The customer supplies schools, colleges and small labs from a catalogue. They want a 7 inch FPV quadcopter: a four-rotor craft for long outdoor cruises, flown by live video. It is sold wired and ready, without battery or action camera. They expect to sell 400 a year.

**What it carries and fits**
- A six-cell pack, 22.2 V nominal, up to 520 g, with an XT60 connector and 20 mm straps.
- An action camera of 160 g on the standard three-lug hinge: 15 mm round lugs, a 3 mm middle lug, 3.2 mm gaps, and the usual M5 x 18 thumb screw.
- The three-blade 7 x 4 propellers that they already stock, 177.8 mm across, for M5 shafts.
- Control electronics on the standard 30.5 mm square of M3 holes, so that labs can fit their own boards.
- A standard 19 mm wide video camera with M2 side screws.

**What it must do**
- Weigh 500 g without battery and action camera.
- Give 25 N of thrust a rotor, for a few seconds at a time.
- Cruise for 10 minutes with both loads aboard.
- Hold video and control over 3 km in open country.
- Show no propeller blade in a live picture 120 degrees wide. The user sets the camera anywhere from level to 35 degrees up.
- Lie in a case of 520 x 410 mm inside, with propellers on.
- Fly in dry weather, in air up to 40 °C.

**How it is used**
Students crash these craft and repair them. A broken arm must be changeable with hex keys and a knife, without unsoldering anything. Students also file and drill frames in the classroom and pick up the broken pieces, so the school safety officers accept no carbon or glass fibre in frame parts.

Processes and suppliers are open.

**Design reasoning**

**What the loads come to**

Four rotors at 25 N give 100 N. On the target mass of 0.50 + 0.52 + 0.16 = 1.18 kg that is 8.6 g, so the battery presses on its deck with about 45 N and the action camera on its mount with 14 N. Each arm takes 25 N upward at its motor. Hover is far milder, about 3 N a rotor.

**Keeping the blades out of the picture**

A symmetrical X is the obvious layout. With the motor diagonal that I end up with, 325 mm, its front discs leave only some 90 degrees of clear picture. I therefore set the front arms almost straight sideways, 6 degrees forward, and sweep the rear arms back at 44 degrees. The motors sit at x ±144.9, y -45.2 and x ±119.8, y 142.7. The nearest blade then lies about 65 degrees off the camera's axis at the worst tilt, so 129 degrees are clear.

The price is closeness. Front and rear motors on a side are 189.5 mm apart, which leaves 11.7 mm between discs. The swept outline is 468 x 366 mm.

**Arms that come out alone**

A frame cut in one piece would need a blank some 340 mm wide, and one crash would scrap it. I use four separate arms between a 2.5 mm bottom plate and a 2 mm middle plate. Two M3 screws hold each arm, and a fork at its root embraces a stack screw. To change an arm, the user cuts the tapes, unbolts the motor with its leads still soldered, takes out the two screws, slackens the stack screw and draws the arm out. The fork is free after some 7 mm.

Carbon laminate would save about 60 g over the four arms, but the fibre rule excludes it. Phenolic laminate, at roughly 7 GPa, would let a 6 mm arm bend about 10 mm at full thrust. Aluminium 7075-T6 bends a tenth of that. The rear arm is worst: if the section through its outer screw hole took the whole moment, 25 N x 125.5 mm on 9.3 x 6 mm of metal gives 56 MPa, against a yield of about 500.

The plates are phenolic laminate on a paper or cotton base. It has half the density of aluminium and insulates under the boards.

**Rotors: what they need and what they get**

The propeller sits directly on a bought 2807 outrunner of 1,300 rpm a volt with an M5 shaft. A gear stage would add mass and a part to break.

Hover of 1.28 kg takes about 91 W in ideal air flow, and some 180 W from the battery at half efficiency. Ten minutes use 30 Wh, which one pack within 520 g can hold: that is 58 Wh/kg, and lithium polymer packs give over 120. The motor gives 0.14 N m lasting and 0.30 N m peak. As thrust goes with torque, the lasting figure is worth nearly half of full thrust, several times hover.

Full thrust is tight. At 21,500 rpm, 0.30 N m is 675 W, while 25 N needs 512 W even from an ideal rotor. A small propeller at 65 percent would give about 22 N. The shaft's 4 x 9 x 4 bearings see 25 N along the axis, about a tenth of their static rating.

**Height between the decks**

The speed controller lies lowest, then its heat sink, then the flight controller, all on four M3 x 30 screws with silicone grommets. The screw ends stop 2.5 mm under the top plate with 22 mm posts; 20 mm posts would leave 0.5 mm.

The nose needs more. Tilted 40 degrees, the video camera reaches 11.1 mm below its pivot and 16.3 mm above. The middle plate therefore stops short of the nose, and 30 mm posts stand on the bottom plate there. Two upright plates hold the camera by its M2 screws. At 100 N a screw, friction holds 2 x 100 x 0.2 x 1.6 = 64 N mm; the 6 g camera asks for about 3 at 8.6 g.

**Heat from the speed controller**

I estimate 9 W of loss at the lasting current. Over some 55 cm² of sink and board, at 44 W/m²K in a 5 m/s slipstream, that is a rise of 37 K. The sink is finned aluminium on an insulating silicone pad.

**Soft parts at nose and tail**

The action camera mount and the tail holder are TPU, which gives in a crash and damps vibration. The tail holder leans the video antenna 33 degrees aft. Upright, its connector would pass a pack that ends level with the deck by under 2 mm. The same piece holds the receiver's crosswise antenna; a second, near-upright one stands on the front left arm, so that one of them suits most attitudes.

**Making 400 a year**

Plates, arms and heat sink are flat and are drilled and routed from sheet, which needs no tooling. Inside corners are rounded for the cutter, and the slots for the camera plates have relieved corners so that the tabs seat square. Each arm is symmetrical through its thickness, so one shape serves both sides when turned over. Posts are turned from bar. The rubber and thermal pads are laser cut.

The TPU pieces are moulded with draft. Printing would avoid a tool, but camera lugs printed upright would be loaded across their layers.

Motors, propellers, the video camera, radio parts, screws and press nuts are bought.

**Leads**

Three 18 AWG leads lie on top of each arm under two bands of cloth tape and end on top of the speed controller's pads. Two 12 AWG battery leads rise through a window in the top plate. A collar on the camera mount lines the window, and a cable tie lashes the leads to a tongue below it, so a pull on the plug ends there. No lead bends tighter than three diameters.

**Putting it together**

1. Four root screws go up through the bottom plate, and their shanks locate the arms.
2. The middle plate follows, with its press nuts and the video transmitter fitted.
3. Four short posts, knurled for the fingers, hold the frame while the other screws go in.
4. Motors, receiver, capacitor and speed controller follow, and all power leads are soldered from above.
5. Heat sink, flight controller, camera and tail holder come next, then the top plate, pad and mount.
6. The propellers go on last.

**Check against the brief**

- **500 g: missed.** I estimate 600 g: motors and propellers 224 g, arms 151 g, the rest, with leads and the boards' components, about 225 g. Halving the arms would save only 75 g, so I ask the customer whether 600 g, plus what the changes below add, will do.
- **25 N a rotor: missed for now.** The arms hold it, but the propeller probably gives 22 N. The motor must give at least 512 / 0.65 = 788 W instead of 675, which adds mass and asks about 200 A of battery and speed controller. As the 65 percent is a guess, the propeller's power at 25 N must be measured before the motor is chosen. I also estimate that the middle plate reaches 50 MPa, its long-term limit, beside a rear stack screw at only 14 to 21 N. The plate must be thickened, by how much is still to be worked out, and posts, camera plates, tail holder and screws must follow. Until a loaded frame with the new plate has been tested, thrust must be capped below 14 N a rotor in the flight controller.
- **Battery of 520 g: fit not shown, full load to be tested.** The pad is 123 mm long, and I ask the customer how long their packs are. Taken as an even load between posts 72.5 mm apart, 45 N gives the top plate about 27 MPa, but the middle plate lies in the same load path, so the test waits for the thicker one.
- **Action camera of 160 g: fit met, load to be tested.** The lugs are 15 mm round with a 3 mm middle one and 3.2 mm gaps, and the M5 x 18 screw enters its nut by 4.4 mm. It draws the centre of mass 14 mm forward, so the front rotors work harder.
- **10 minutes, 3 km: to be tested.**
- **120 degree picture: met for blades,** with 129. At the steepest tilts the nose corners of the top plate show near the picture's sides.
- **Tilt to 35 degrees: met,** with 40.
- **Case: met,** 468 x 366 mm in 520 x 410 mm.
- **Dry weather, air of 40 °C: to be tested.** The estimate is 77 °C at the board in flight. It can't hold the lasting current in still air, so the speed controller must cut back by temperature, at a limit still to be set.
- **Arm change: met,** nothing is unsoldered. On the front left arm the receiver antenna's cable tie is cut too. Cloth tape binds the antenna to the new tie's tail, as a shrink sleeve would need heat.
- **No carbon or glass in the frame: met.**
- **Battery plug and straps, propellers, 30.5 mm pattern, 19 mm camera: met.** The plug is an XT60, the 20 mm straps have 25 mm slots, the propellers sit on M5 studs, the M3 stack screws stand 30.5 mm apart and the camera plates 19 mm.

Two more weak spots: there is no fuse, and the 60 A plug carries up to 170 A in bursts, or about 200 A with the stronger motor. Either can start a fire. The battery lead needs a fuse that bears the bursts but clears a short; its rating waits for the motor, and its place is still to be found. The speed controller is set to cut back to 60 A before the plug overheats, after a time to be measured.

The model that follows doesn't have the thicker plate, the stronger motor or the fuse yet. These, the current limit's delay and the temperature limit hold up its release, as do the tests still open and the customer's answers on mass and pack length.

design.py (build123d, millimetres) builds the pieces and their assembly, and ends with product, the parts list, where each made piece names the folder of its shop programs. Its other words: bodies: what moves as one, the first standing still; joins: how the copies of a body hold; joints: a tree, each at 0 in the pose drawn; holds_by: the pair that keeps a setting, or hand, or load; cables: drawn only; order: each copy with the way it comes from, and how far; show: about six seconds of the product at work; in_place: wound, tied or threaded where it sits; yearly: how many are made in a year; spec: the ratings, loads, sizes and flows of such a product; drives: what moves each axis; tools: tool points with their payload; balances: it walks, flies, swims or balances. Part 1 of 2:

FILE: design.py
"""7 inch long-range FPV quadcopter, dead cat frame. The nose points to -y, the craft's left to +x."""
import math

from build123d import *


# ---------------------------------------------------------------- decks
HEAD_H = 1.65  # ISO 7380 M3 head: the craft stands on these
BOTTOM_T, ARM_T, MIDDLE_T, TOP_T, PAD_T = 2.5, 6, 2, 2, 2  # the pad keeps the battery off the screw heads
SHORT_POST = 22
LONG_POST = SHORT_POST + MIDDLE_T + ARM_T
POST_D, POST_TAP, POST_CHAMFER = 5.5, 8, 0.3
POST_KNURL = (1, 6)  # a band at one end of each short post, to hold it by
BOTTOM_Z = HEAD_H
ARM_Z = BOTTOM_Z + BOTTOM_T
MIDDLE_Z = ARM_Z + ARM_T
DECK_Z = MIDDLE_Z + MIDDLE_T
TOP_Z = DECK_Z + SHORT_POST
ROOF_Z = TOP_Z + TOP_T
M3, M3_TAP_DRILL, M3_CLEAR, M2, M2_CLEAR = 3, 2.5, 3.2, 2, 2.2
PRESS_HOLE, PRESS_D, PRESS_H, PRESS_SHANK = 4.2, 6.3, 1.5, 1.5  # broaching nut M3
PRESS_KNURL = 4.28  # its shank cuts splines into the hole; the teeth are left out
DRAFT = 1  # degrees, on moulded pieces

# Places on the left side; the right side mirrors them.
NOSE_POST, FRONT_POST, REAR_POST, TAIL_POST = (14.8, -78), (15.2, -36.5), (15.5, 36), (12, 89)
FRONT_BOLT, REAR_BOLT = (29, -33), (29.5, 55.5)
STACK_Y, STACK_PITCH = 5, 30.5  # standard 30.5 mm stack, M3
VTX_Y, VTX_PITCH = 64, 25.5  # standard 25.5 mm transmitter pattern, M2

# Half outlines: x, y and the corner's radius.
BOTTOM_EDGE = [(0, -87, 12), (10, -82.5, 12), (19.5, -82.5, 4.4), (19.5, -74.5, 4), (17.5, -71, 6), (17.5, -41.5, 3), (35.5, -39.5, 6),
               (35.5, -28.5, 6), (21.5, -19, 12), (21.5, 31, 20), (37.5, 56.5, 6), (27.5, 64, 6), (12, 44, 6), (0, 44, 0)]
NOSE_WINDOW = [(0, -80, 2), (5.5, -76.5, 2), (4, -70.5, 2), (0, -70.5, 0)]
MIDDLE_EDGE = [(0, -41.5, 0), (19, -41.5, 10), (35, -39, 5.5), (35, -28.5, 5.5), (21.5, -19, 12), (21.5, 31, 20), (37, 56.5, 5.5), (28, 63.5, 5.5),
               (18, 58, 4), (18, 79, 20), (16, 93.5, 4), (7, 93.5, 3), (0, 91.5, 10)]
TOP_EDGE = [(0, -70.5, 0), (7, -70.5, 4), (10.5, -82.5, 3.5), (19.3, -82.5, 4.4), (19.3, -74, 4), (16.5, -68, 10), (16.5, -54, 15), (19.5, -43, 15),
            (19.5, 72, 40), (16, 93.5, 4), (7, 93.5, 3), (0, 91.5, 10)]
PAD_EDGE = [(0, -29.5, 0), (5, -29.5, 3), (14, -21.5, 4), (14, 81, 4), (8, 86, 3), (6, 93.5, 1.5), (0, 91.5, 10)]
STACK_WINDOW, FRONT_WINDOW = (STACK_Y, 12, 14), (-26, 12, 10)  # y, width, length
CAMERA_WINDOW, VTX_WINDOW, WINDOW_R = (-56, 11, 16), (VTX_Y, 15, 20), 3
LEAD_WINDOW = (-35.5, 18, 9.5)  # the XT60 plug passes through it
STRAP_X, STRAP_W, STRAP_L, STRAP_YS = 15.6, 2.2, 25, (-15.5, 17.5, 54)  # for 20 mm webbing
VENT_PITCH = 18
REAR_VENTS = [24 + k * VENT_PITCH for k in range(4)]
FRONT_VENTS = [0.5 - k * VENT_PITCH for k in range(2)]
VENT = [(2.5, -3.5, 1.5), (8.5, -7, 1.5), (8.5, -0.5, 1.5), (2.5, 3, 1.5)]
CHEVRON = [(0, -3.7, 6), (4, -4.2, 3), (9, -8, 2), (9, 0, 3), (4, 3.3, 6), (0, 3.8, 10)]
PAD_NOTCH_D = 7.5

# ---------------------------------------------------------------- arms (x runs from the outer bolt to the motor)
FRONT_ANGLE, FRONT_REACH = -6, 116.5
REAR_ANGLE, REAR_REACH = 44, 125.5
ARM_W, ARM_TAPER = 11.5, 0.025  # width at the bolt, and its loss for each mm
NECK = 21  # from the motor's axis to where the pad begins
MOTOR_PAD = [(-11.5, 10.8, 3), (0, 10, 15), (9, 11, 4), (25, 2.2, 3)]
MOTOR_PCD, SHAFT_WINDOW = 19, 7.5  # motor foot: four M3 on a 19 mm circle
# The roots lie between the plates; in the frame's plan, round from the arm's rear edge to its front edge
FRONT_ROOT = [(33, -27, 10), (20.5, -18, 10), (20.5, -5.5, 4.5), (10, -5.5, 4.5), (10, -22, 4), (8, -41, 4), (22, -41, 15)]
REAR_ROOT = [(24, 59.5, 10), (10, 39, 6), (10, 15.5, 4.5), (20.5, 15.5, 4.5), (20.5, 31, 20), (35.5, 54, 15)]
FORK_W, FORK_L = M3_CLEAR, 8  # round the stack screw, which is only slackened to change an arm
WIRE_D = 2.1  # 18 AWG motor leads
TAPE_W, TAPE_T, TAPE_AT = 16, 0.3, (15, 65)

# ---------------------------------------------------------------- motor 2807, 1300 KV
BELL_D, SEAT_Z, SEAT_D, MOTOR_H, STUD_D = 33.5, 19.5, 13, 33.5, 5
BASE_D, BASE_T, TUBE_D, OUTLET_R = 27, 4.2, 11, 14.5
STATOR_D, STATOR_H, STATOR_Z, YOKE_D, TEETH, TOOTH_W = 28, 7, 7, 15, 12, 2.2
COIL_R, COIL_OUT = (7.7, 12.8), 2.2
RING_Z, RING_H, RING_T, POLES, AIR_GAP = 6.5, 8.5, 0.9, 14, 0.2
BEARING_BORE, BEARING_D, BEARING_W, RACE_D = 4, 9, 4, 5.6  # 684
BEARING_ZS = (2.4, 11.4)
SPOKES, SPOKE_W = 6, 2.4

# ---------------------------------------------------------------- propeller 7 x 4 x 3
PROP_R, PROP_PITCH, BLADES, STEEPEST = 88.9, 101.6, 3, 27
HUB_D, HUB_H, HUB_BORE, HUB_DRAFT = 13.2, 6.7, 5.1, 1  # for an M5 shaft
EDGE_LAND, CAMBER = 0.4, 0.035
# radius, leading and trailing edge in plan, height of the leading edge over the hub's middle, thickness; the root flares to the hub's full height
BLADE = [(4.5, 4.6, -4.6, 1.7, 4.6), (10, 5.3, -4.8, 2.0, 3.9), (18, 7.3, -5.6, 2.5, 3.1), (29, 9.2, -6.5, 2.8, 2.2), (43, 9.5, -6.6, 2.4, 1.5),
         (60, 8.1, -5.8, 1.6, 1.15), (74, 6.1, -4.9, 1.0, 0.9), (83, 4.3, -4.1, 0.6, 0.8), (PROP_R, 2.6, -3.4, 0.3, 0.7)]
POCKET_R, POCKET_W, POCKET_ARC, POCKET_DEEP = 4.6, 1.6, 44, 5  # under the hub, between the blades
NUT_FLANGE, NUT_AF, NUT_H = 10, 8, 5.8

# ---------------------------------------------------------------- camera and its plates
CAMERA_W, CAMERA_BACK, CAMERA_FRONT = 19, 6, 5  # standard 19 mm micro camera
WASHER_D, WASHER_T = 4.4, 0.5  # spring lock washer DIN 127 B M2, as pressed
LENS_D, LENS_REACH, GLASS_D = 14, 17.5, 8
PIVOT_Y, PIVOT_Z, CAMERA_TILT, TILT_LEAST, TILT_MOST = -62, 17, 25, -26, 40  # tilt: degrees up, flown from 0 to 40
CHEEK_T, TAB_L, TAB_H, TAB_PLAY = 2, 10, 1.8, 0.1
RELIEF_R = 0.9  # at the tabs' roots and the slots' corners, so that they seat square
CHEEK_NIP = 0.1  # the plates stand so much taller than the posts, and the top plate clamps them
CHEEK_FRONT, CHEEK_BACK, TRIM_R = -13.5, 17, 7.5  # from the pivot
CHEEK_X = (CAMERA_W + CHEEK_T) / 2

# ---------------------------------------------------------------- action camera mount
MOUNT_EDGE = [(0, -71, 2), (11, -78.5, 0), (18, -78, 0), (15, -68, 10), (15, -49, 10), (18.5, -37.7, 0), (0, -37.7, 0)]
MOUNT_T, BOSS_D, BOSS_H, BOSS_PLAY = 2.4, 9.8, 4.5, 0.2
RIB_END, RIB_W, RIB_H = (9, -52), 3.6, 3.8  # from each rear boss to the heel of a lug
LIMITER_D, LIMITER_L, LIMITER_HEAD_D, LIMITER_HEAD_T = 5, 2, 7, 1  # the screws tighten on these, metal to plate
SQUEEZE, GRIP = 0.2, 0.1  # of TPU under a head or plate, and round a limiter or post
LUG_Y, LUG_UP, LUG_D, LUG_SPAN, LUG_SLOPE = -62.5, 11.6, 15, 23, 20  # standard action camera lugs
LUG_MIDDLE, LUG_GAP, LUG_HOLE, GAP_DRAFT = 3, 3.2, 5.3, 0.5
M5, M5_NUT_AF, M5_NUT_H = 5, 8, 4.7  # ISO 4032, pressed into the left lug
THUMB_BORE = 12  # as deep as the nut's pocket: the standard M5 x 18 thumb screw enters the nut by 4.4
LEAD_X, COLLAR_DOWN, COLLAR_UP, TONGUE_L = 4, 2.4, 1, 4  # the collar lines the battery leads' window

# ---------------------------------------------------------------- tail and antennas
SLEEVE_BORE, SLEEVE_D, HOLDER_H = POST_D - GRIP, 9.4, SHORT_POST + SQUEEZE
JACK_Y, JACK_Z, JACK_LEAN, SHELF_T, SHELF_REACH = 99.5, 31, 33, 3, 6.5
SMA_D, SMA_HOLE, SMA_AF, SMA_NUT_T, SMA_NUT_Z, SMA_STUD = 6.35, 6.5, 8, 1.6, 3.5, 11  # SMA, 1/4-36
MAST_D, MAST_HEAD = 3.4, (12, 18)  # diameter and length of the head
MAST_WAY = [(114.5, 54.5), (136, 109), (153, 164.5), (157, 179)]  # y, z
DIPOLE_Y, DIPOLE_Z, DIPOLE_SPAN, DIPOLE_HUB, DIPOLE_HUB_D, ELEMENT_D = 118.5, 16.4, 157, 50, 4, 1.7  # the left half mirrors the right
FEED_D, FEED_L = 6.5, 10.6  # the dipole's feed point lies between the holder's walls, which stop it sliding
CHANNEL_W, WALL_W, SHUT_OFF = 11.2, 3.5, 4  # between the walls at their foot; slope of the holder's ends in degrees
CLIP_SPAN, CLIP_D, CLIP_BORE, CLIP_MOUTH, CLIP_LEAD_IN = 36, 8.4, 3.7, 2.8, 4.2
TIP_D, TIP_L = 3.6, 13
TIE_W, TIE_T, TIE_HEAD = 2.5, 1, (4.7, 5, 3.6)  # cable tie 2.5 x 100
TIE_AT, TIE_TAIL = 8.5, 13  # on the front left arm; its tail is left standing as the whip's stay
WHIP_FOOT, WHIP_L, WHIP_LEAN, WHIP_D = 5, 49.5, 10, 1.9  # the foot, from the tie's head, is taped to the tail

# ---------------------------------------------------------------- boards and battery plug
BOARD_T, BOARD_HOLE, BOARD_R = 1.6, 4, 3
ESC_W, ESC_L, FC_W = 44.5, 46, 37
ESC_TAB = (23, 3.5)  # width and length of the battery tab
PHASE_X, PHASE_PITCH = 20.3, 4.8  # six motor pads a side
BATTERY_PAD, CAP_PAD = (7.5, -23.2), (2.5, -21.6)  # on the speed controller
GROMMET_D, THIN_FLANGE, THICK_FLANGE = 6.2, 1.4, 2  # the thick flange lies under its board
GROMMET_H = THICK_FLANGE + BOARD_T + THIN_FLANGE
SINK_W, SINK_H, SINK_BASE, SINK_BOSS = 36.5, 3.5, 1.5, 5.75  # the speed controller's heat sink, held between the grommets by its corner bosses
SINK_NOTCH, NOTCH_R = (12, 7), 2  # at both ends, round the board's socket, capacitors and diode
FIN_H, FIN_PITCH, GROOVE_W, GROOVES = 1.5, 2.5, 1.6, 14  # fore and aft; the fins stay clear of the flight controller's coils
SINK_BAY = SINK_W - 2 * SINK_BOSS  # between the bosses
FIN_L = SINK_BAY - 2 * GROOVE_W
THERMAL_T, THERMAL_CORNER = 0.5, 6.75  # the pad is squeezed to 0.4 on the transistors and drivers, 1 high; its corners are cut out for the grommets
STACK_Z = DECK_Z + PRESS_H
ESC_Z = STACK_Z + THICK_FLANGE
SINK_Z = STACK_Z + GROMMET_H
FC_Z = SINK_Z + SINK_H + THICK_FLANGE
CAP_D, CAP_L, CAP_Y, CAP_LEG, CAP_LEG_D, CAP_LEG_RISE = 10, 20, -26, 2, 0.6, 30
VTX_W, VTX_SPACER, VTX_SINK = 31, 3, (17, 19, 5)
RX_SIZE, RX_Y = (22, 13, 4), 40
FOAM_T, RX_FOAM, CAP_FOAM, CAP_FOAM_Y = 1.5, (20, 11), (8, 9), -36  # double-sided foam tape
CAP_Z, RX_Z = DECK_Z + 0.8 * FOAM_T + CAP_D / 2, DECK_Z + FOAM_T
PLUG_SIZE, PLUG_PINS, PLUG_AT, PLUG_TURN, PLUG_LEAN = (16, 8, 16), 7.2, (2, -33, 54.5), -33, 10  # XT60
LEAD_D, CAP_LEAD_D = 4.4, 1.8  # 12 and 20 AWG

UP = (Align.CENTER, Align.CENTER, Align.MIN)
DOWN = (Align.CENTER, Align.CENTER, Align.MAX)


def both(*places):
    """Each place on the left side, and its twin on the right."""
    return [(side * x, y) for x, y in places for side in (1, -1)]


def tan(degrees):
    return math.tan(math.radians(degrees))


def square(y, pitch):
    return both((pitch / 2, y - pitch / 2), (pitch / 2, y + pitch / 2))


BOLTS = both(FRONT_BOLT, REAR_BOLT)
STACK = square(STACK_Y, STACK_PITCH)
VTX_HOLES = square(VTX_Y, VTX_PITCH)
ARMS = {"front": (FRONT_BOLT, FRONT_ANGLE, FRONT_REACH), "rear": (REAR_BOLT, REAR_ANGLE, REAR_REACH)}


def rounded(corners):
    """A polygon whose corners (x, y, radius) are rounded."""
    if sum(a[0] * b[1] - b[0] * a[1] for a, b in zip(corners, corners[1:] + corners[:1])) < 0:
        corners = corners[::-1]
    with BuildSketch() as shape:
        Polygon(*[c[:2] for c in corners], align=None)
        for x, y, radius in corners:
            if radius:
                fillet(shape.vertices().sort_by_distance((x, y, 0))[0], radius)
    return shape.sketch


def symmetric(half):
    """The whole outline from its left half."""
    return rounded([c for c in half if c[0] or c[2]] + [(-x, y, r) for x, y, r in half[::-1] if x])


def windows(*rows):
    with BuildSketch() as shape:
        for y, width, length in rows:
            with Locations((0, y)):
                RectangleRounded(width, length, WINDOW_R)
    return shape.sketch


def tab_slots():
    with BuildSketch() as shape:
        with Locations(*both((CHEEK_X, PIVOT_Y))):
            Rectangle(CHEEK_T + TAB_PLAY, TAB_L + TAB_PLAY)
            with GridLocations(CHEEK_T + TAB_PLAY, TAB_L + TAB_PLAY - 2 * RELIEF_R, 2, 2):
                Circle(RELIEF_R)
    return shape.sketch


# ================================================================ frame
def make_bottom_plate():
    with BuildPart() as plate:
        with BuildSketch():
            add(symmetric(BOTTOM_EDGE))
            add([symmetric(NOSE_WINDOW), windows(CAMERA_WINDOW, FRONT_WINDOW, STACK_WINDOW), tab_slots()], mode=Mode.SUBTRACT)
        extrude(amount=BOTTOM_T)
        with Locations(*BOLTS, *STACK, *both(NOSE_POST, FRONT_POST, REAR_POST)):
            Hole(M3_CLEAR / 2)
    return plate.part


def make_middle_plate():
    with BuildPart() as plate:
        with BuildSketch():
            add(symmetric(MIDDLE_EDGE))
            add(windows(VTX_WINDOW, FRONT_WINDOW), mode=Mode.SUBTRACT)
        extrude(amount=MIDDLE_T)
        with Locations(*BOLTS, *STACK):
            Hole(PRESS_HOLE / 2)
        with Locations(*both(FRONT_POST, REAR_POST, TAIL_POST)):
            Hole(M3_CLEAR / 2)
        with Locations(*VTX_HOLES):
            Hole(M2_CLEAR / 2)
    return plate.part


def make_top_plate():
    with BuildPart() as plate:
        with BuildSketch():
            add(symmetric(TOP_EDGE))
            add([windows(LEAD_WINDOW), tab_slots()], mode=Mode.SUBTRACT)
            with Locations(*both(*[(STRAP_X, y) for y in STRAP_YS])):
                SlotOverall(STRAP_L, STRAP_W, rotation=90, mode=Mode.SUBTRACT)
            for way, rows in ((1, REAR_VENTS), (-1, FRONT_VENTS)):
                for side in (1, -1):
                    vent = rounded([(side * x, way * y, r) for x, y, r in VENT])
                    with Locations(*[(0, y) for y in rows]):
                        add(vent, mode=Mode.SUBTRACT)
        extrude(amount=TOP_T)
        with Locations(*both(NOSE_POST, FRONT_POST, REAR_POST, TAIL_POST)):
            Hole(M3_CLEAR / 2)
    return plate.part


def make_battery_pad():
    chevron = symmetric(CHEVRON)
    with BuildPart() as pad:
        with BuildSketch():
            add(symmetric(PAD_EDGE))
            for turn, rows in ((0, REAR_VENTS), (180, FRONT_VENTS)):
                with Locations(*[(0, y) for y in rows]):
                    add(chevron, rotation=turn, mode=Mode.SUBTRACT)
            with Locations(*both(REAR_POST)):
                Circle(PAD_NOTCH_D / 2, mode=Mode.SUBTRACT)
        extrude(amount=PAD_T)
    return pad.part


def half_width(x):
    return (ARM_W - ARM_TAPER * x) / 2


def on_arm(which, x, y):
    """A place in the frame's plan, seen from the left arm's outer bolt."""
    bolt, angle, _ = ARMS[which]
    spot = Vector(x - bolt[0], y - bolt[1]).rotate(Axis.Z, -angle)
    return spot.X, spot.Y


def arm(which, root, post, stack_screw):
    """Flat, so that it serves the right side when turned over."""
    reach = ARMS[which][2]
    edge = [(reach - NECK, half_width(reach - NECK), 15), *[(reach + x, y, r) for x, y, r in MOTOR_PAD]]
    with BuildPart() as part:
        with BuildSketch():
            add(rounded([(x, -y, r) for x, y, r in edge] + edge[::-1] + [(*on_arm(which, x, y), r) for x, y, r in root]))
            fork = Vector(on_arm(which, *stack_screw))
            SlotCenterPoint(fork + fork.normalized() * FORK_L / 2, fork, FORK_W, mode=Mode.SUBTRACT)
        extrude(amount=ARM_T / 2, both=True)
        with Locations((0, 0), on_arm(which, *post)):
            Hole(M3_CLEAR / 2)
        with Locations((reach, 0)):
            Hole(SHAFT_WINDOW / 2)
            with PolarLocations(MOTOR_PCD / 2, 4, 45):
                Hole(M3_CLEAR / 2)
    return part.part


def beam_start(which, x, side):
    """Where the straight beam leaves the root, in the frame's plan."""
    bolt, angle, _ = ARMS[which]
    spot = Vector(x, side * half_width(x)).rotate(Axis.Z, angle)
    return bolt[0] + spot.X, bolt[1] + spot.Y, 10


def make_front_arm():
    return arm("front", [beam_start("front", 6, 1), *FRONT_ROOT, beam_start("front", 6, -1)], FRONT_POST, STACK[0])


def make_rear_arm():
    return arm("rear", [beam_start("rear", 6, 1), *REAR_ROOT, beam_start("rear", 10, -1)], REAR_POST, STACK[2])


def post(length):
    with BuildPart() as part:
        Cylinder(POST_D / 2, length, align=UP)
        chamfer(part.edges().filter_by(GeomType.CIRCLE), POST_CHAMFER)
        for end in (Plane.XY.offset(length), Plane(origin=(0, 0, 0), z_dir=(0, 0, -1))):
            with Locations(end):
                Cylinder(M3 / 2, POST_TAP, align=DOWN, mode=Mode.SUBTRACT)
        Hole(M3_TAP_DRILL / 2)
    return part.part


def make_short_post():
    return post(SHORT_POST)


def make_long_post():
    return post(LONG_POST)


def make_camera_plate():
    """x runs aft from the pivot, y up from the bottom plate."""
    pivot, tab, tall, foot = PIVOT_Z - ARM_Z, TAB_L / 2, LONG_POST, -CHEEK_NIP / 2
    low = [(CHEEK_FRONT + 2, foot, 1), (-tab, foot, 0), (-tab, -TAB_H, 0.3), (tab, -TAB_H, 0.3), (tab, foot, 0), (CHEEK_BACK, foot, 1)]
    high = [(x, tall - y, r) for x, y, r in low[::-1]]
    with BuildPart() as plate:
        with BuildSketch():
            add(rounded([*low, (CHEEK_BACK - 4, tall / 2, 15), *high, (CHEEK_FRONT - 1, tall / 2, 30)]))
            with Locations(*both((tab + RELIEF_R, foot), (tab + RELIEF_R, tall - foot))):
                Circle(RELIEF_R, mode=Mode.SUBTRACT)
            with BuildLine(mode=Mode.PRIVATE):
                trim = CenterArc((0, pivot), TRIM_R, -TILT_MOST, TILT_MOST)  # for cameras with a second screw
            SlotArc(trim, M2_CLEAR, mode=Mode.SUBTRACT)
        extrude(amount=CHEEK_T / 2, both=True)
        with Locations((0, pivot)):
            Hole(M2_CLEAR / 2)
    return plate.part


def arch(centre, d, front, back):
    """A round crown whose sides run down to the ground, leaning by so many degrees."""
    with BuildSketch() as shape:
        with BuildLine():
            crown = CenterArc(centre, d / 2, back, 180 - front - back)
            rear, fore = crown @ 0, crown @ 1
            Polyline(fore, (fore.X - fore.Y * tan(front), 0), (rear.X + rear.Y * tan(back), 0), rear)
        make_face()
    return shape.sketch


def drafted(x, width, level, draft, height=30):
    """A front view, centred on x, that has this width at that level and narrows upward."""
    with BuildSketch() as shape:
        low, high = [width / 2 - (z - level) * tan(draft) for z in (0, height)]
        Polygon((x - low, 0), (x + low, 0), (x + high, height), (x - high, height), align=None)
    return Plane.XZ * shape.sketch


def lug_side(side):
    """The outer face of a lug, on the thumb screw's axis; its z points outward."""
    return Plane((side * LUG_SPAN / 2, LUG_Y, LUG_UP), x_dir=(0, 1, 0), z_dir=(side, 0, 0))


def thumb_screw_room():
    """What is hollow along the lugs' axis: the nut's pocket on the left, the hole, and the counterbore on the right."""
    with BuildPart() as room:
        with BuildSketch(lug_side(1).offset(-M5_NUT_H)):
            RegularPolygon(M5_NUT_AF / 2 - GRIP, 6, major_radius=False)
        extrude(amount=LUG_SPAN)
        with BuildSketch(lug_side(-1).offset(-M5_NUT_H)):
            Circle(THUMB_BORE / 2)
        extrude(amount=LUG_SPAN, taper=-DRAFT)
        with BuildSketch(lug_side(1)):
            Circle(LUG_HOLE / 2)
        extrude(amount=-LUG_SPAN)
    return room.part


def make_action_camera_mount():
    feet, window_y = both(NOSE_POST, FRONT_POST), LEAD_WINDOW[0]
    with BuildPart() as mount:
        with BuildSketch(Plane.YZ):
            add(arch((LUG_Y, LUG_UP), LUG_D, DRAFT, LUG_SLOPE))
        extrude(amount=LUG_SPAN, both=True)
        extrude(drafted(0, LUG_SPAN, LUG_UP, DRAFT), amount=-2 * LUG_Y, both=True, mode=Mode.INTERSECT)
        for side in (1, -1):
            extrude(drafted(side * (LUG_MIDDLE + LUG_GAP) / 2, LUG_GAP, LUG_UP, -GAP_DRAFT), amount=-2 * LUG_Y, both=True, mode=Mode.SUBTRACT)
        add(thumb_screw_room(), mode=Mode.SUBTRACT)
        with BuildSketch():
            add(symmetric(MOUNT_EDGE))
        extrude(amount=MOUNT_T)
        for start, end in zip(both(FRONT_POST), both(RIB_END)):
            with BuildSketch():
                SlotCenterPoint((Vector(start) + end) / 2, end, RIB_W)
            extrude(amount=RIB_H, taper=DRAFT)
        with Locations(*feet):
            Cone(BOSS_D / 2, BOSS_D / 2 - BOSS_H * tan(DRAFT), BOSS_H, align=UP)
        chamfer(mount.edges().filter_by(GeomType.CIRCLE).filter_by(lambda e: abs(e.center().Z - BOSS_H) < 0.01), 0.4)
        with Locations(*[(x, y, BOSS_H) for x, y in feet]):
            CounterBoreHole((LIMITER_D - GRIP) / 2, (LIMITER_HEAD_D + BOSS_PLAY) / 2, BOSS_H - LIMITER_L - SQUEEZE)
        with BuildSketch(Plane.XY.offset(-COLLAR_DOWN)):  # collar; the leads go in from its sides
            add(windows(LEAD_WINDOW))
            offset(amount=-GRIP)
            for x, y in both((LEAD_X, window_y)):
                SlotCenterPoint((2 * x, y), (x, y), LEAD_D, mode=Mode.SUBTRACT)
        extrude(amount=COLLAR_DOWN + COLLAR_UP)
        with BuildSketch(Plane.XY.offset(-COLLAR_DOWN)):  # tongue between the leads, which are lashed to it
            with Locations((0, window_y)):
                Rectangle(2 * LEAD_X - LEAD_D - SQUEEZE, LEAD_D)
        extrude(amount=-TONGUE_L, taper=DRAFT)
    return mount.part


def jack_plane(floor=0.0):
    """The top of the tail holder's shelf; its z is the antenna's axis."""
    lean = math.radians(JACK_LEAN)
    return Plane((0, JACK_Y, JACK_Z - floor), x_dir=(1, 0, 0), z_dir=(0, math.sin(lean), math.cos(lean)))


def on_shelf(aft, up=0.0):
    """y and z in the tail holder of a place on its shelf."""
    spot = jack_plane(DECK_Z).from_local_coords((0, aft, up))
    return spot.Y, spot.Z


def shelf_meets(z, up=0.0):
    """Where the shelf, or a plane so far above it, comes to the height z."""
    y0, z0 = on_shelf(0, up)
    return y0 - (z - z0) / tan(JACK_LEAN), z


def holder_side():
    """The tail holder's side view: roof, shelf, and the slope down to the clip."""
    clip, front = (DIPOLE_Y, DIPOLE_Z - DECK_Z), TAIL_POST[1]
    with BuildSketch() as shape:
        Polygon((front - SHORT_POST * tan(SHUT_OFF), 0), (DIPOLE_Y, 0), clip, on_shelf(SHELF_REACH), shelf_meets(SHORT_POST), (front, SHORT_POST), align=None)
        add(arch(clip, CLIP_D, SHUT_OFF, SHUT_OFF))
    return Plane.YZ * shape.sketch


def clip_room():
    """The dipole is pressed up into the clip from below."""
    y, z = DIPOLE_Y, DIPOLE_Z - DECK_Z
    with BuildSketch() as shape:
        with Locations((y, z)):
            Circle(CLIP_BORE / 2)
        with Locations((y, 0)):
            mouth = [(CLIP_LEAD_IN / 2, 0), (CLIP_MOUTH / 2, z / 2), (CLIP_MOUTH / 2, z)]
            Polygon(*mouth, *[(-a, b) for a, b in mouth[::-1]], align=None)
    return Plane.YZ * shape.sketch


def make_tail_holder():
    roof, far = SHORT_POST - SHELF_T, 2 * DIPOLE_Y
    with BuildPart(mode=Mode.PRIVATE) as channel:  # between the walls, under roof and shelf
        with BuildSketch(Plane.YZ):
            Polygon((0, 0), (far, 0), (far, roof), on_shelf(SHELF_REACH, SHELF_T), on_shelf(SHELF_REACH, -SHELF_T), shelf_meets(roof, -SHELF_T), (0, roof), align=None)
        extrude(amount=CHANNEL_W, both=True)
        extrude(drafted(0, CHANNEL_W, 0, DRAFT), amount=far, both=True, mode=Mode.INTERSECT)
    with BuildPart(mode=Mode.PRIVATE) as clip:
        with BuildSketch(Plane.YZ):
            add(arch((DIPOLE_Y, DIPOLE_Z - DECK_Z), CLIP_D, SHUT_OFF, SHUT_OFF))
        extrude(amount=CLIP_SPAN, both=True)
        extrude(drafted(0, CLIP_SPAN, 0, SHUT_OFF), amount=far, both=True, mode=Mode.INTERSECT)
    with BuildPart() as holder:
        extrude(holder_side(), amount=CLIP_SPAN, both=True)
        extrude(drafted(0, CHANNEL_W + 2 * WALL_W, 0, DRAFT), amount=far, both=True, mode=Mode.INTERSECT)
        add(clip.part)
        with Locations(*both(TAIL_POST)):
            Cone(SLEEVE_D / 2 + HOLDER_H / 2 * tan(DRAFT), SLEEVE_D / 2 - HOLDER_H / 2 * tan(DRAFT), HOLDER_H, align=UP)
            Hole(SLEEVE_BORE / 2)
        add(channel.part, mode=Mode.SUBTRACT)
        extrude(clip_room(), amount=CLIP_SPAN, both=True, mode=Mode.SUBTRACT)
        with Locations(jack_plane(DECK_Z)):
            Hole(SMA_HOLE / 2)
    return holder.part


def band(x, grow):
    """Section round an arm and the three leads that lie on it."""
    w, lead = half_width(x), WIRE_D / 2
    corners = [(-w - grow, -ARM_T - grow), (w + grow, -ARM_T - grow), (w + grow, grow / 2), (WIRE_D + lead + grow / 2, WIRE_D + grow),
               (-WIRE_D - lead - grow / 2, WIRE_D + grow), (-w - grow, grow / 2)]
    return Plane.YZ.offset(x) * Face(Wire.make_polygon(corners))


def tape(start):
    with BuildPart() as part:
        loft([band(start, TAPE_T), band(start + TAPE_W, TAPE_T)], ruled=True)
        loft([band(start, 0), band(start + TAPE_W, 0)], ruled=True, mode=Mode.SUBTRACT)
    return part.part


def make_inner_tape():
    return tape(TAPE_AT[0])


def make_outer_tape():
    return tape(TAPE_AT[1])


# ================================================================ propellers (bought)
def blade_line(row, hand, lift):
    """Points across the blade from the trailing to the leading edge: its back (lift 1), its mean line (0) or its face (-1)."""
    radius, lead, trail, rise, thick = row
    slope = min(PROP_PITCH / (2 * math.pi * radius), tan(STEEPEST))
    points = []
    for f in (1, 0.8, 0.55, 0.3, 0.12, 0.04, 0):
        fullness = 2.6 * math.sqrt(f + 0.01) * (1 - f) - 0.26 * (1 - f) ** 8
        mean = rise + (lead - trail) * (4 * CAMBER * f * (1 - f) - slope * f)
        points.append((radius, hand * (lead - f * (lead - trail)), mean + lift * (EDGE_LAND + (thick - EDGE_LAND) * fullness) / 2))
    return points


def blade_curve(points):
    return Edge.make_spline([Vector(p) for p in points], parameters=[0, 0.2, 0.45, 0.7, 0.88, 0.96, 1])


def propeller(hand):
    """hand 1 turns anticlockwise seen from above, -1 clockwise. The origin is the middle of the hub."""
    sections = []
    for row in BLADE:
        back, face = blade_line(row, hand, 1), blade_line(row, hand, -1)
        sections.append(Face(Wire([blade_curve(back), Edge.make_line(back[-1], face[-1]), blade_curve(face), Edge.make_line(face[0], back[0])])))
    lean = HUB_H * tan(HUB_DRAFT)
    with BuildPart() as prop:
        Cone(HUB_D / 2 + lean / 2, HUB_D / 2 - lean / 2, HUB_H, rotation=(0, 0, 60))
        blade = loft(sections, mode=Mode.PRIVATE)
        with PolarLocations(0, BLADES):
            add(blade)
        with BuildSketch(Plane.XY.offset(-HUB_H / 2)):
            for k in range(BLADES):
                with BuildLine(mode=Mode.PRIVATE):
                    pocket = CenterArc((0, 0), POCKET_R, (k + 0.5) * 360 / BLADES - POCKET_ARC / 2, POCKET_ARC)
                SlotArc(pocket, POCKET_W)
        extrude(amount=POCKET_DEEP, taper=HUB_DRAFT, mode=Mode.SUBTRACT)
        Hole(HUB_BORE / 2)
    return prop.part


def make_propeller_ccw():
    return propeller(1)


def make_propeller_cw():
    return propeller(-1)


def make_propeller_nut():
    with BuildPart() as nut:
        with BuildSketch():
            RegularPolygon(NUT_AF / 2, 6, major_radius=False)
        extrude(amount=NUT_H - 2)
        with BuildSketch(Plane.XZ):
            Polygon((0, 0), (NUT_FLANGE / 2, 0), (NUT_FLANGE / 2, 0.7), (3.9, 1.6), (3.9, NUT_H - 0.7), (3.2, NUT_H), (0, NUT_H), align=None)
        revolve(axis=Axis.Z)
        Hole(STUD_D / 2)
    return nut.part


# ================================================================ motor (bought; z = 0 is its foot, its leads leave toward -x)
def ring(outer, inner, z, height):
    with BuildPart() as part:
        with BuildSketch(Plane.XY.offset(z)):
            Circle(outer / 2)
            Circle(inner / 2, mode=Mode.SUBTRACT)
        extrude(amount=height)
    return part.part


def make_motor_base():
    with BuildPart() as base:
        with BuildSketch():
            Circle(BASE_D / 2)
            with PolarLocations(BASE_D / 2, 3, -90, 270):
                Circle(5, mode=Mode.SUBTRACT)  # air inlets
            Rectangle(OUTLET_R, 3 * WIRE_D + 1.5, align=(Align.MAX, Align.CENTER))  # lead outlet
        extrude(amount=BASE_T)
        Cylinder(TUBE_D / 2, BEARING_ZS[1] + BEARING_W, align=UP)
        Hole(BEARING_D / 2 - 0.7)
        Cylinder(BEARING_D / 2, BEARING_ZS[0] + BEARING_W, align=UP, mode=Mode.SUBTRACT)
        with Locations((0, 0, BEARING_ZS[1])):
            Cylinder(BEARING_D / 2, BEARING_W, align=UP, mode=Mode.SUBTRACT)
        with PolarLocations(MOTOR_PCD / 2, 4, 45):
            Hole(M3 / 2)
    return base.part


def make_motor_stator():
    with BuildPart() as stator:
        with BuildSketch(Plane.XY.offset(STATOR_Z)):
            Circle(STATOR_D / 2)
            Circle(STATOR_D / 2 - 1, mode=Mode.SUBTRACT)
            with PolarLocations(STATOR_D / 2, TEETH, 180 / TEETH):
                Rectangle(4, 1.6, mode=Mode.SUBTRACT)  # slot mouths
            with PolarLocations(STATOR_D / 4, TEETH):
                Rectangle(STATOR_D / 2 - 1, TOOTH_W)
            Circle(YOKE_D / 2)
            Circle(TUBE_D / 2, mode=Mode.SUBTRACT)
        extrude(amount=STATOR_H)
    return stator.part


def make_motor_windings():
    inner, outer = COIL_R
    tall, middle = STATOR_H + 2 * COIL_OUT, STATOR_Z + STATOR_H / 2
    with BuildPart() as coil:
        for radius, width in ((inner, 3.7), (outer - 0.4, 6)):
            with BuildSketch(Plane.YZ.offset(radius)):
                with Locations((0, middle)):
                    RectangleRounded(width, tall, 1.6)
        loft(ruled=True)
        with Locations((inner, 0, middle)):
            Box(outer, TOOTH_W, STATOR_H, mode=Mode.SUBTRACT)
    with BuildPart() as windings:
        with PolarLocations(0, TEETH):
            add(coil.part)
        add(ring(2 * inner + 1.6, 2 * inner - 1, STATOR_Z - 1.6, 1))  # links between the coils
    return windings.part


# The bearings' balls and shields are left out
def make_motor_bearing_outer():
    return ring(BEARING_D, RACE_D + 0.2, 0, BEARING_W)


def make_motor_bearing_inner():
    return ring(RACE_D, BEARING_BORE, 0, BEARING_W)


def make_motor_bell():
    rim, top, bearing = BELL_D / 2, RING_Z + RING_H, BEARING_ZS[1] + BEARING_W
    with BuildPart() as bell:
        with BuildSketch(Plane.XZ):
            Polygon((BEARING_BORE / 2, bearing), (RACE_D / 2, bearing), (RACE_D / 2, 16.6), (14.6, 16.6), (rim - RING_T, top), (rim, top), (rim, 16.4),
                    (14.8, 18), (SEAT_D / 2 + 0.5, SEAT_Z - 0.6), (SEAT_D / 2, SEAT_Z), (BEARING_BORE / 2, SEAT_Z), align=None)
        revolve(axis=Axis.Z)
        with BuildSketch(Plane.XY.offset(top)) as openings:
            Circle(rim - 1.7)
            Circle(SEAT_D / 2 + 1, mode=Mode.SUBTRACT)
            with PolarLocations(rim / 2, SPOKES):
                Rectangle(rim, SPOKE_W, mode=Mode.SUBTRACT)
            fillet(openings.vertices(), 1.2)
        extrude(amount=SEAT_Z, mode=Mode.SUBTRACT)
    return bell.part


def make_motor_flux_ring():
    return ring(BELL_D, BELL_D - 2 * RING_T, RING_Z, RING_H)


def make_motor_magnets():
    face = STATOR_D / 2 + AIR_GAP
    with BuildPart() as magnets:
        add(ring(BELL_D - 2 * RING_T, 2 * face, STATOR_Z - 0.5, STATOR_H + 1))
        with PolarLocations(face, POLES):
            Box(2.6, 1.2, 2 * MOTOR_H, mode=Mode.SUBTRACT)  # the resin bed stays behind the gaps
    return magnets.part


def make_motor_shaft():
    with BuildPart() as shaft:
        with Locations((0, 0, BEARING_ZS[0])):
            Cylinder(BEARING_BORE / 2, SEAT_Z - BEARING_ZS[0], align=UP)
            Cylinder(M2 / 2, 5, align=UP, mode=Mode.SUBTRACT)
        with Locations((0, 0, SEAT_Z)):
            Cylinder(STUD_D / 2, MOTOR_H - SEAT_Z, align=UP)
        chamfer(shaft.edges().group_by(Axis.Z)[-1], 0.4)
        with Locations((0, 0, MOTOR_H)):
            Hole(1.1, 12)
    return shaft.part


def make_motor_shaft_screw():
    with BuildPart() as screw:
        with Locations((0, 0, BEARING_ZS[0])):
            Cylinder(RACE_D / 2, 1.6, align=DOWN)
            Cylinder(M2 / 2, 4, align=UP)
    return screw.part


# ================================================================ electronics
def board(width, length, tab=None):
    with BuildPart() as part:
        with BuildSketch() as plan:
            RectangleRounded(width, length, BOARD_R)
            if tab:
                with Locations((0, -length / 2)):
                    Rectangle(tab[0], 2 * tab[1])
                fillet([v for v in plan.vertices() if abs(abs(v.X) - tab[0] / 2) < 0.01], 1)
        extrude(amount=BOARD_T)
        with GridLocations(STACK_PITCH, STACK_PITCH, 2, 2):
            Hole(BOARD_HOLE / 2)
    return part.part


def make_speed_controller_board():
    return board(ESC_W, ESC_L, ESC_TAB)


def make_flight_controller_board():
    return board(FC_W, FC_W)


def sink_plan():
    with BuildSketch() as plan:
        RectangleRounded(SINK_W, SINK_W, BOARD_R)
        with GridLocations(0, SINK_W, 1, 2):
            RectangleRounded(SINK_NOTCH[0], 2 * SINK_NOTCH[1], NOTCH_R, mode=Mode.SUBTRACT)
    return plan.sketch


def make_heat_sink():
    with BuildPart() as sink:
        extrude(sink_plan(), amount=SINK_H)
        with BuildSketch(Plane.XY.offset(SINK_BASE + FIN_H)):  # down to the fins' tops
            Rectangle(SINK_W, SINK_BAY)
        extrude(amount=SINK_H, mode=Mode.SUBTRACT)
        with BuildSketch(Plane.XY.offset(SINK_BASE)):  # down to the base: the bays at both ends, and the grooves
            Rectangle(SINK_BAY, SINK_W)
            Rectangle(SINK_W, SINK_BAY)
            Rectangle(SINK_W, FIN_L, mode=Mode.SUBTRACT)
            with GridLocations(FIN_PITCH, 0, GROOVES, 1):
                Rectangle(GROOVE_W, SINK_BAY)
        extrude(amount=SINK_H, mode=Mode.SUBTRACT)
        with GridLocations(STACK_PITCH, STACK_PITCH, 2, 2):
            Hole(M3_CLEAR / 2)
    return sink.part


def make_thermal_pad():
    with BuildPart() as pad:
        with BuildSketch():
            add(sink_plan())
            with GridLocations(SINK_W, SINK_W, 2, 2):
                RectangleRounded(2 * THERMAL_CORNER, 2 * THERMAL_CORNER, NOTCH_R, mode=Mode.SUBTRACT)
        extrude(amount=THERMAL_T)
    return pad.part


def make_grommet():
    with BuildPart() as grommet:
        Cylinder(GROMMET_D / 2, GROMMET_H, align=UP)
        chamfer(grommet.edges().filter_by(GeomType.CIRCLE), 0.6)
        add(ring(GROMMET_D + 1, BOARD_HOLE, THICK_FLANGE, BOARD_T), mode=Mode.SUBTRACT)
        Hole(M3 / 2 + 0.05)
    return grommet.part


def cap_leg(side):
    """Where a leg leaves the can; its z runs along the leg."""
    return Plane(Location((side * CAP_PAD[0], 0, 0), (CAP_LEG_RISE - 90, 0, 0)))


def make_capacitor():
    """Lies along -y; the origin is between the roots of its legs, which are cut short and bent up."""
    with BuildPart() as cap:
        with BuildSketch(Plane.XZ):
            Circle(CAP_D / 2)
        extrude(amount=CAP_L)
        fillet(cap.edges().filter_by(GeomType.CIRCLE), 0.6)
        with Locations(cap_leg(1), cap_leg(-1)):
            Cylinder(CAP_LEG_D / 2, 2 * CAP_LEG)
    return cap.part


def make_capacitor_tape():
    """The can is pressed into it."""
    with BuildPart() as foam:
        Box(*CAP_FOAM, FOAM_T, align=UP)
        with Locations(Location((0, 0, CAP_Z - DECK_Z), (90, 0, 0))):
            Cylinder(CAP_D / 2, CAP_L, mode=Mode.SUBTRACT)
    return foam.part


def make_receiver_tape():
    with BuildPart() as foam:
        Box(*RX_FOAM, FOAM_T, align=UP)
    return foam.part


def make_battery_plug():
    w, t, h = PLUG_SIZE
    with BuildPart() as plug:
        with BuildSketch() as plan:
            Rectangle(w, t)
            chamfer(plan.vertices().group_by(Axis.X)[-1], 2.4)  # the key, at the minus pole
            fillet(plan.vertices(), 0.6)
        extrude(amount=h)
        with BuildSketch(Plane.XY.offset(h)):
            add(plan.sketch)
            offset(amount=-0.7, kind=Kind.INTERSECTION)
        extrude(amount=-8, mode=Mode.SUBTRACT)
        with Locations(*both((PLUG_PINS / 2, 0))):
            Hole(1.8)
    return plug.part


def make_plug_pin():
    with BuildPart() as pin:
        Cylinder(1.8, PLUG_SIZE[2] - 1, align=UP)
        fillet(pin.edges().group_by(Axis.Z)[-1], 0.8)
        with Locations((0, 0, PLUG_SIZE[2] - 1)):
            Box(0.4, 4, 10, mode=Mode.SUBTRACT)
            Box(4, 0.4, 10, mode=Mode.SUBTRACT)
    return pin.part


def make_camera_case():
    """Looks along -y; the origin is on the tilt axis."""
    with BuildPart() as case:
        with BuildSketch(Plane.XZ.offset(-CAMERA_BACK)):
            RectangleRounded(CAMERA_W, CAMERA_W, 2)
        extrude(amount=CAMERA_BACK + CAMERA_FRONT)
        chamfer(case.edges().group_by(Axis.Y)[0], 1)
        with Locations(Plane.YZ.offset(CAMERA_W / 2), Plane.ZY.offset(CAMERA_W / 2)):
            Hole(M2 / 2, 4)  # brass inserts
        with Locations((0, CAMERA_BACK, 5)):
            Box(7, 4, 3)  # three-way socket
    return case.part


def make_camera_lens():
    with BuildPart() as lens:
        with BuildSketch(Plane.XZ.offset(CAMERA_FRONT)):
            Circle(6)  # M12 barrel
        extrude(amount=LENS_REACH - CAMERA_FRONT)
        with BuildSketch(Plane.XZ.offset(LENS_REACH)):
            Circle(LENS_D / 2)
        extrude(amount=-5)
        chamfer(lens.edges().group_by(Axis.Y)[0], 0.5)
        with Locations(Plane.XZ.offset(LENS_REACH)):
            Hole(GLASS_D / 2, 1.5)
    return lens.part


def make_camera_glass():
    with BuildPart() as glass:
        with BuildSketch():
            with BuildLine():
                Polyline((0, -LENS_REACH), (0, 1.5 - LENS_REACH), (GLASS_D / 2, 1.5 - LENS_REACH), (GLASS_D / 2, 1.2 - LENS_REACH))
                TangentArc((0, -LENS_REACH), (GLASS_D / 2, 1.2 - LENS_REACH), tangent=(1, 0))
            make_face()
        revolve(axis=Axis.Y)
    return glass.part


def make_video_transmitter():
    with BuildPart() as vtx:
        with BuildSketch():
            RectangleRounded(VTX_W, VTX_W, 2.5)
        extrude(amount=BOARD_T)
        with GridLocations(VTX_PITCH, VTX_PITCH, 2, 2):
            Hole(M2_CLEAR / 2)
        with Locations((0, -1.5, BOARD_T)):
            Box(VTX_SINK[0], VTX_SINK[1], VTX_SINK[2], align=UP)
            with GridLocations(3, 1, 5, 1):
                with Locations((0, 0, 2)):
                    Box(1.6, VTX_W, VTX_SINK[2], align=UP, mode=Mode.SUBTRACT)  # cooling fins
        with Locations((5, 2 - VTX_W / 2, BOARD_T)):
            Box(7, 4, 3, align=UP)  # five-way socket
        with Locations((0, VTX_W / 2 - 5, BOARD_T)):
            Box(3.5, 4, 3.5, align=UP)  # MMCX socket
    return vtx.part


def make_spacer():
    return ring(4, M2_CLEAR, 0, VTX_SPACER)


def make_receiver():
    with BuildPart() as receiver:
        Box(*RX_SIZE, align=UP)
        fillet(receiver.edges().filter_by(Axis.X), 1)
    return receiver.part


def hexagon(across, z, height):
    with BuildPart() as part:
        with BuildSketch(Plane.XY.offset(z)):
            RegularPolygon(across / 2, 6, major_radius=False)
        extrude(amount=height)
    return part.part


def make_antenna_jack():
    """z = 0 is the top of the shelf."""
    with BuildPart() as jack:
        add(hexagon(SMA_AF, -SHELF_T, -2))
        with Locations((0, 0, -SHELF_T)):
            Cylinder(SMA_D / 2, SMA_STUD, align=UP)
            Cylinder(1.8, 6, align=DOWN)  # crimp sleeve of the pigtail
    return jack.part


def make_jack_nut():
    with BuildPart() as nut:
        add(hexagon(SMA_AF, 0, SMA_NUT_T))
        Hole(SMA_D / 2)
    return nut.part


def make_antenna_connector():
    with BuildPart() as plug:
        add(hexagon(SMA_AF, SMA_NUT_Z, 7))
        with Locations((0, 0, 10.5)):
            Cylinder(3.4, 5, align=UP)
        Cylinder(SMA_D / 2, SMA_STUD - SHELF_T, align=UP, mode=Mode.SUBTRACT)
    return plug.part


def make_video_antenna():
    """The mast is bent by hand; z = 0 is the top of the shelf."""
    way = [Vector(0, 0, 24), *[jack_plane().to_local_coords((0, y, z)) for y, z in MAST_WAY[1:]]]
    with BuildPart() as antenna:
        with Locations((0, 0, 15.5)):
            Cone(2.8, 2.2, 12, align=UP)  # shrink sleeve
        with BuildLine():
            mast = Spline(*way, tangents=[(0, 0, 1), way[-1] - way[-2]], tangent_scalars=(0.4, 1))
        with BuildSketch(Plane(mast @ 0, z_dir=mast % 0)):
            Circle(MAST_D / 2)
        sweep(path=mast)
        with BuildSketch(Plane(mast @ 1, z_dir=mast % 1).offset(-1)):
            Circle(MAST_HEAD[0] / 2)
        extrude(amount=MAST_HEAD[1])
        fillet(antenna.edges().filter_by(GeomType.CIRCLE).filter_by(lambda e: e.radius > 5), 2)
    return antenna.part


def make_receiver_dipole():
    tip, root = DIPOLE_SPAN / 2, DIPOLE_HUB / 2
    with BuildPart() as dipole:
        with BuildSketch():
            Polygon((0, 0), (tip, 0), (tip, 1), (tip - 1, TIP_D / 2), (tip - TIP_L, TIP_D / 2), (tip - TIP_L - 1, ELEMENT_D / 2), (root + 3, ELEMENT_D / 2),
                    (root - 3, DIPOLE_HUB_D / 2), (FEED_L / 2, DIPOLE_HUB_D / 2), (FEED_L / 2, FEED_D / 2 - 0.5), (FEED_L / 2 - 0.5, FEED_D / 2), (0, FEED_D / 2), align=None)
            mirror(about=Plane.YZ)
        revolve(axis=Axis.X)
    return dipole.part


def make_receiver_whip():
    with BuildPart() as whip:
        with BuildSketch(Plane.XZ):
            Polygon((0, 0), (WHIP_D / 2, 0), (WHIP_D / 2, WHIP_L - TIP_L - 5), (TIP_D / 2, WHIP_L - TIP_L - 3), (TIP_D / 2, WHIP_L - 1), (1, WHIP_L), (0, WHIP_L), align=None)
        revolve(axis=Axis.Z)
    return whip.part


TIE_INSIDE = 2 * half_width(TIE_AT - TIE_W / 2)
TAIL_PLACE = Location((TIE_AT, -(TIE_INSIDE + TIE_T) / 2, TIE_HEAD[2]), (0, WHIP_LEAN, 0))  # from the arm's top face: where the tail leaves the head
WHIP_PLACE = TAIL_PLACE * Pos(0, (TIE_T + WHIP_D) / 2, WHIP_FOOT)


def make_cable_tie():
    with BuildPart() as tie:
        with BuildSketch(Plane.YZ.offset(TIE_AT)):
            with Locations((0, -ARM_T / 2)):
                RectangleRounded(TIE_INSIDE + 2 * TIE_T, ARM_T + 2 * TIE_T, TIE_T)
                Rectangle(TIE_INSIDE, ARM_T, mode=Mode.SUBTRACT)
        extrude(amount=TIE_W / 2, both=True)
        with Locations((TIE_AT, -TIE_INSIDE / 2, 0)):
            Box(*TIE_HEAD, align=UP)
        with BuildSketch(Plane(TAIL_PLACE).offset(-TIE_T)):
            Rectangle(TIE_W, TIE_T)
        extrude(amount=TIE_T + TIE_TAIL)
    return tie.part

def make_whip_tape():
    """Wound round the tie's tail and the whip's foot; the origin is on the tail's axis."""
    with BuildPart() as wrap:
        with BuildSketch():
            with BuildSketch(mode=Mode.PRIVATE) as core:
                Rectangle(TIE_W, TIE_T)
                Rectangle(WHIP_D, (TIE_T + WHIP_D) / 2, align=(Align.CENTER, Align.MIN))
                with Locations((0, (TIE_T + WHIP_D) / 2)):
                    Circle(WHIP_D / 2)
            offset(core.sketch, amount=TAPE_T)
            add(core.sketch, mode=Mode.SUBTRACT)
        extrude(amount=TIE_TAIL - WHIP_FOOT)
    return wrap.part


def make_lead_tie():
    """Round both battery leads and the mount's tongue; z = 0 is its top edge."""
    with BuildPart() as tie:
        with BuildSketch():
            SlotCenterToCenter(2 * LEAD_X, LEAD_D + 2 * TIE_T)
            SlotCenterToCenter(2 * LEAD_X, LEAD_D, mode=Mode.SUBTRACT)
        extrude(amount=-TIE_W)
        with Locations((0, -LEAD_D / 2, 0)):
            Box(TIE_HEAD[1], TIE_HEAD[2], TIE_HEAD[0], align=(Align.CENTER, Align.MAX, Align.MAX))
    return tie.part


# ================================================================ standard parts
def screw(d, length, head, key):
    """head: its half outline, from the bearing face up."""
    with BuildPart() as part:
        with BuildSketch(Plane.XZ):
            Polygon((0, -length), (0.38 * d, -length), (d / 2, 0.12 * d - length), (d / 2, 0), *head, (0, head[-1][1]), align=None)
        revolve(axis=Axis.Z)
        add(hexagon(key, head[-1][1], -1), mode=Mode.SUBTRACT)
    return part.part


def make_button_screw(length):
    return screw(M3, length, [(2.85, 0), (2.85, 0.25), (2.6, 0.66), (2, 1.2), (1.25, HEAD_H)], 2)


def make_cap_screw(length):
    return screw(M2, length, [(1.9, 0), (1.9, 1.8), (1.75, 2)], 1.5)


def make_camera_washer():
    return ring(WASHER_D, M2_CLEAR, 0, WASHER_T)


def make_press_nut():
    with BuildPart() as nut:
        Cylinder(PRESS_D / 2, PRESS_H, align=UP)
        Cylinder(PRESS_KNURL / 2, PRESS_SHANK, align=DOWN)
        chamfer(nut.edges().group_by(Axis.Z)[0], 0.3)
        Hole(M3 / 2)
    return nut.part


def make_limiter():
    with BuildPart() as limiter:
        add([ring(LIMITER_D, M3_CLEAR, 0, LIMITER_L), ring(LIMITER_HEAD_D, M3_CLEAR, LIMITER_L, LIMITER_HEAD_T)])
    return limiter.part


def make_mount_nut():
    with BuildPart() as nut:
        add(hexagon(M5_NUT_AF, 0, M5_NUT_H))
        Hole(M5 / 2)
    return nut.part


def make_stack_nut():
    with BuildPart() as nut:
        add(hexagon(5.5, 0, 2.4))
        Cylinder(2.6, 4, align=UP)
        chamfer(nut.edges().group_by(Axis.Z)[-1], 0.4)
        Hole(M3 / 2)
    return nut.part


def make_transmitter_nut():
    with BuildPart() as nut:
        add(hexagon(4, 0, 1.6))
        Cylinder(1.9, 2.2, align=UP)
        chamfer(nut.edges().group_by(Axis.Z)[-1], 0.3)
        Hole(M2 / 2)
    return nut.part


# ================================================================ places
# Motors 1 to 4, round the craft: name, arm, side, hand, and where a blade points.
ROTORS = [("rear right", "rear", -1, -1, 56.5), ("front right", "front", -1, 1, 26.5), ("front left", "front", 1, -1, 69), ("rear left", "rear", 1, 1, 6)]


def arm_top(which, side):
    """On an arm's top face over its outer bolt, x toward the motor."""
    (x, y), angle, _ = ARMS[which]
    return Pos(side * x, y, MIDDLE_Z) * Rot(0, 0, 90 - side * (90 - angle))


def arm_place(which, side):
    return arm_top(which, side) * Pos(0, 0, -ARM_T / 2) * Rot(90 - 90 * side, 0, 0)


def at(places, z, turn=(0, 0, 0)):
    return [Location((x, y, z), turn) for x, y in places]


FLIP = (180, 0, 0)
ARM_TOPS = [arm_top(which, side) for _, which, side, _, _ in ROTORS]
MOTORS = [top * Pos(ARMS[rotor[1]][2], 0, 0) for top, rotor in zip(ARM_TOPS, ROTORS)]
SPINNING = [Pos(motor.position) * Rot(0, 0, rotor[4]) for motor, rotor in zip(MOTORS, ROTORS)]
HUBS = [place * Pos(0, 0, SEAT_Z + HUB_H / 2) for place in SPINNING]
CAMERA = Pos(0, PIVOT_Y, PIVOT_Z) * Rot(-CAMERA_TILT, 0, 0)
PIVOTS = [CAMERA * Rot(0, side * 90, 0) * Pos(0, 0, CHEEK_X + CHEEK_T / 2) for side in (1, -1)]
PLUG = Pos(PLUG_AT) * Rot(0, 0, PLUG_TURN) * Rot(0, PLUG_LEAN, 0)
JACK = jack_plane().location
CAPACITOR = Pos(0, CAP_Y, CAP_Z)
VTX_Z = DECK_Z + VTX_SPACER

if __name__ == "__main__":
    front_arm, rear_arm, short_post, long_post, cheek = make_front_arm(), make_rear_arm(), make_short_post(), make_long_post(), make_camera_plate()
    cw, ccw, propeller_nut = make_propeller_cw(), make_propeller_ccw(), make_propeller_nut()
    base, stator, windings, outer, inner = make_motor_base(), make_motor_stator(), make_motor_windings(), make_motor_bearing_outer(), make_motor_bearing_inner()
    bell, flux_ring, magnets, shaft, shaft_screw = make_motor_bell(), make_motor_flux_ring(), make_motor_magnets(), make_motor_shaft(), make_motor_shaft_screw()
    m3 = {length: make_button_screw(length) for length in (8, 10, 12, 16, 30)}
    m2 = {length: make_cap_screw(length) for length in (6, 10)}
    washer, limiter = make_camera_washer(), make_limiter()
    press_nut, grommet, stack_nut, spacer, small_nut = make_press_nut(), make_grommet(), make_stack_nut(), make_spacer(), make_transmitter_nut()
    inner_tape, outer_tape, pin = make_inner_tape(), make_outer_tape(), make_plug_pin()
    assembly = Compound(children=[
        Pos(0, 0, BOTTOM_Z) * make_bottom_plate(),  # Bottom plate-1
        Pos(0, 0, MIDDLE_Z) * make_middle_plate(),  # Middle plate-1
        Pos(0, 0, TOP_Z) * make_top_plate(),  # Top plate-1
        Pos(0, 0, ROOF_Z) * make_battery_pad(),  # Battery pad-1
        *[arm_place("front", side) * front_arm for side in (1, -1)],  # Front arm
        *[arm_place("rear", side) * rear_arm for side in (1, -1)],  # Rear arm
        *[place * press_nut for place in at(BOLTS + STACK, DECK_Z)],  # Press nut
        *[place * m3[12] for place in at(BOLTS, BOTTOM_Z, FLIP)],  # Arm screw
        *[place * m3[30] for place in at(STACK, BOTTOM_Z, FLIP)],  # Stack screw
        *[place * short_post for place in at(both(FRONT_POST, REAR_POST, TAIL_POST), DECK_Z)],  # Short post
        *[place * long_post for place in at(both(NOSE_POST), ARM_Z)],  # Long post
        *[place * m3[16] for place in at(both(FRONT_POST, REAR_POST), BOTTOM_Z, FLIP)],  # Root screw
        *[place * m3[8] for place in at(both(NOSE_POST), BOTTOM_Z, FLIP) + at(both(TAIL_POST), MIDDLE_Z, FLIP)],  # Post screw
        *[place * m3[8] for place in at(both(REAR_POST, TAIL_POST), ROOF_Z)],  # Top screw
        Pos(0, 0, ROOF_Z) * make_action_camera_mount(),  # Action camera mount-1
        *[place * limiter for place in at(both(NOSE_POST, FRONT_POST), ROOF_Z)],  # Compression limiter
        *[place * m3[10] for place in at(both(NOSE_POST, FRONT_POST), ROOF_Z + LIMITER_L + LIMITER_HEAD_T)],  # Mount screw
        Pos(0, 0, ROOF_Z) * lug_side(1).offset(-M5_NUT_H).location * make_mount_nut(),  # Mount nut-1
        Pos(0, LEAD_WINDOW[0], ROOF_Z - COLLAR_DOWN) * make_lead_tie(),  # Lead tie-1
        *[motor * base for motor in MOTORS],  # Motor base
        *[motor * stator for motor in MOTORS],  # Motor stator
        *[motor * windings for motor in MOTORS],  # Motor windings
        *[motor * Pos(0, 0, z) * outer for z in BEARING_ZS for motor in MOTORS],  # Motor bearing outer ring
        *[place * Pos(0, 0, z) * inner for z in BEARING_ZS for place in SPINNING],  # Motor bearing inner ring
        *[place * bell for place in SPINNING],  # Motor bell
        *[place * flux_ring for place in SPINNING],  # Motor flux ring
        *[place * magnets for place in SPINNING],  # Motor magnets
        *[place * shaft for place in SPINNING],  # Motor shaft
        *[place * shaft_screw for place in SPINNING],  # Motor shaft screw
        *[motor * hole * Location((0, 0, -ARM_T), FLIP) * m3[10] for motor in MOTORS for hole in PolarLocations(MOTOR_PCD / 2, 4, 45)],  # Motor screw with thread lock
        *[hub * cw for hub in HUBS[0::2]],  # Propeller CW
        *[hub * ccw for hub in HUBS[1::2]],  # Propeller CCW
        *[hub * Pos(0, 0, HUB_H / 2) * propeller_nut for hub in HUBS],  # Propeller lock nut
        Pos(0, STACK_Y, ESC_Z) * make_speed_controller_board(),  # Speed controller board-1
        Pos(0, STACK_Y, SINK_Z - THERMAL_T) * make_thermal_pad(),  # Thermal pad-1
        Pos(0, STACK_Y, SINK_Z) * make_heat_sink(),  # Heat sink-1
        Pos(0, STACK_Y, FC_Z) * make_flight_controller_board(),  # Flight controller board-1
        *[place * grommet for place in at(STACK, STACK_Z) + at(STACK, SINK_Z + SINK_H)],  # Grommet
        *[place * stack_nut for place in at(STACK, SINK_Z + SINK_H + GROMMET_H)],  # Stack lock nut
        CAPACITOR * make_capacitor(),  # Capacitor-1
        Pos(0, CAP_FOAM_Y, DECK_Z) * make_capacitor_tape(),  # Capacitor tape-1
        PLUG * make_battery_plug(),  # Battery plug-1
        *[PLUG * place * pin for place in at(both((PLUG_PINS / 2, 0)), 0)],  # Battery plug pin
        *[Plane.YZ.location * Pos(PIVOT_Y, ARM_Z, side * CHEEK_X) * cheek for side in (1, -1)],  # Camera plate
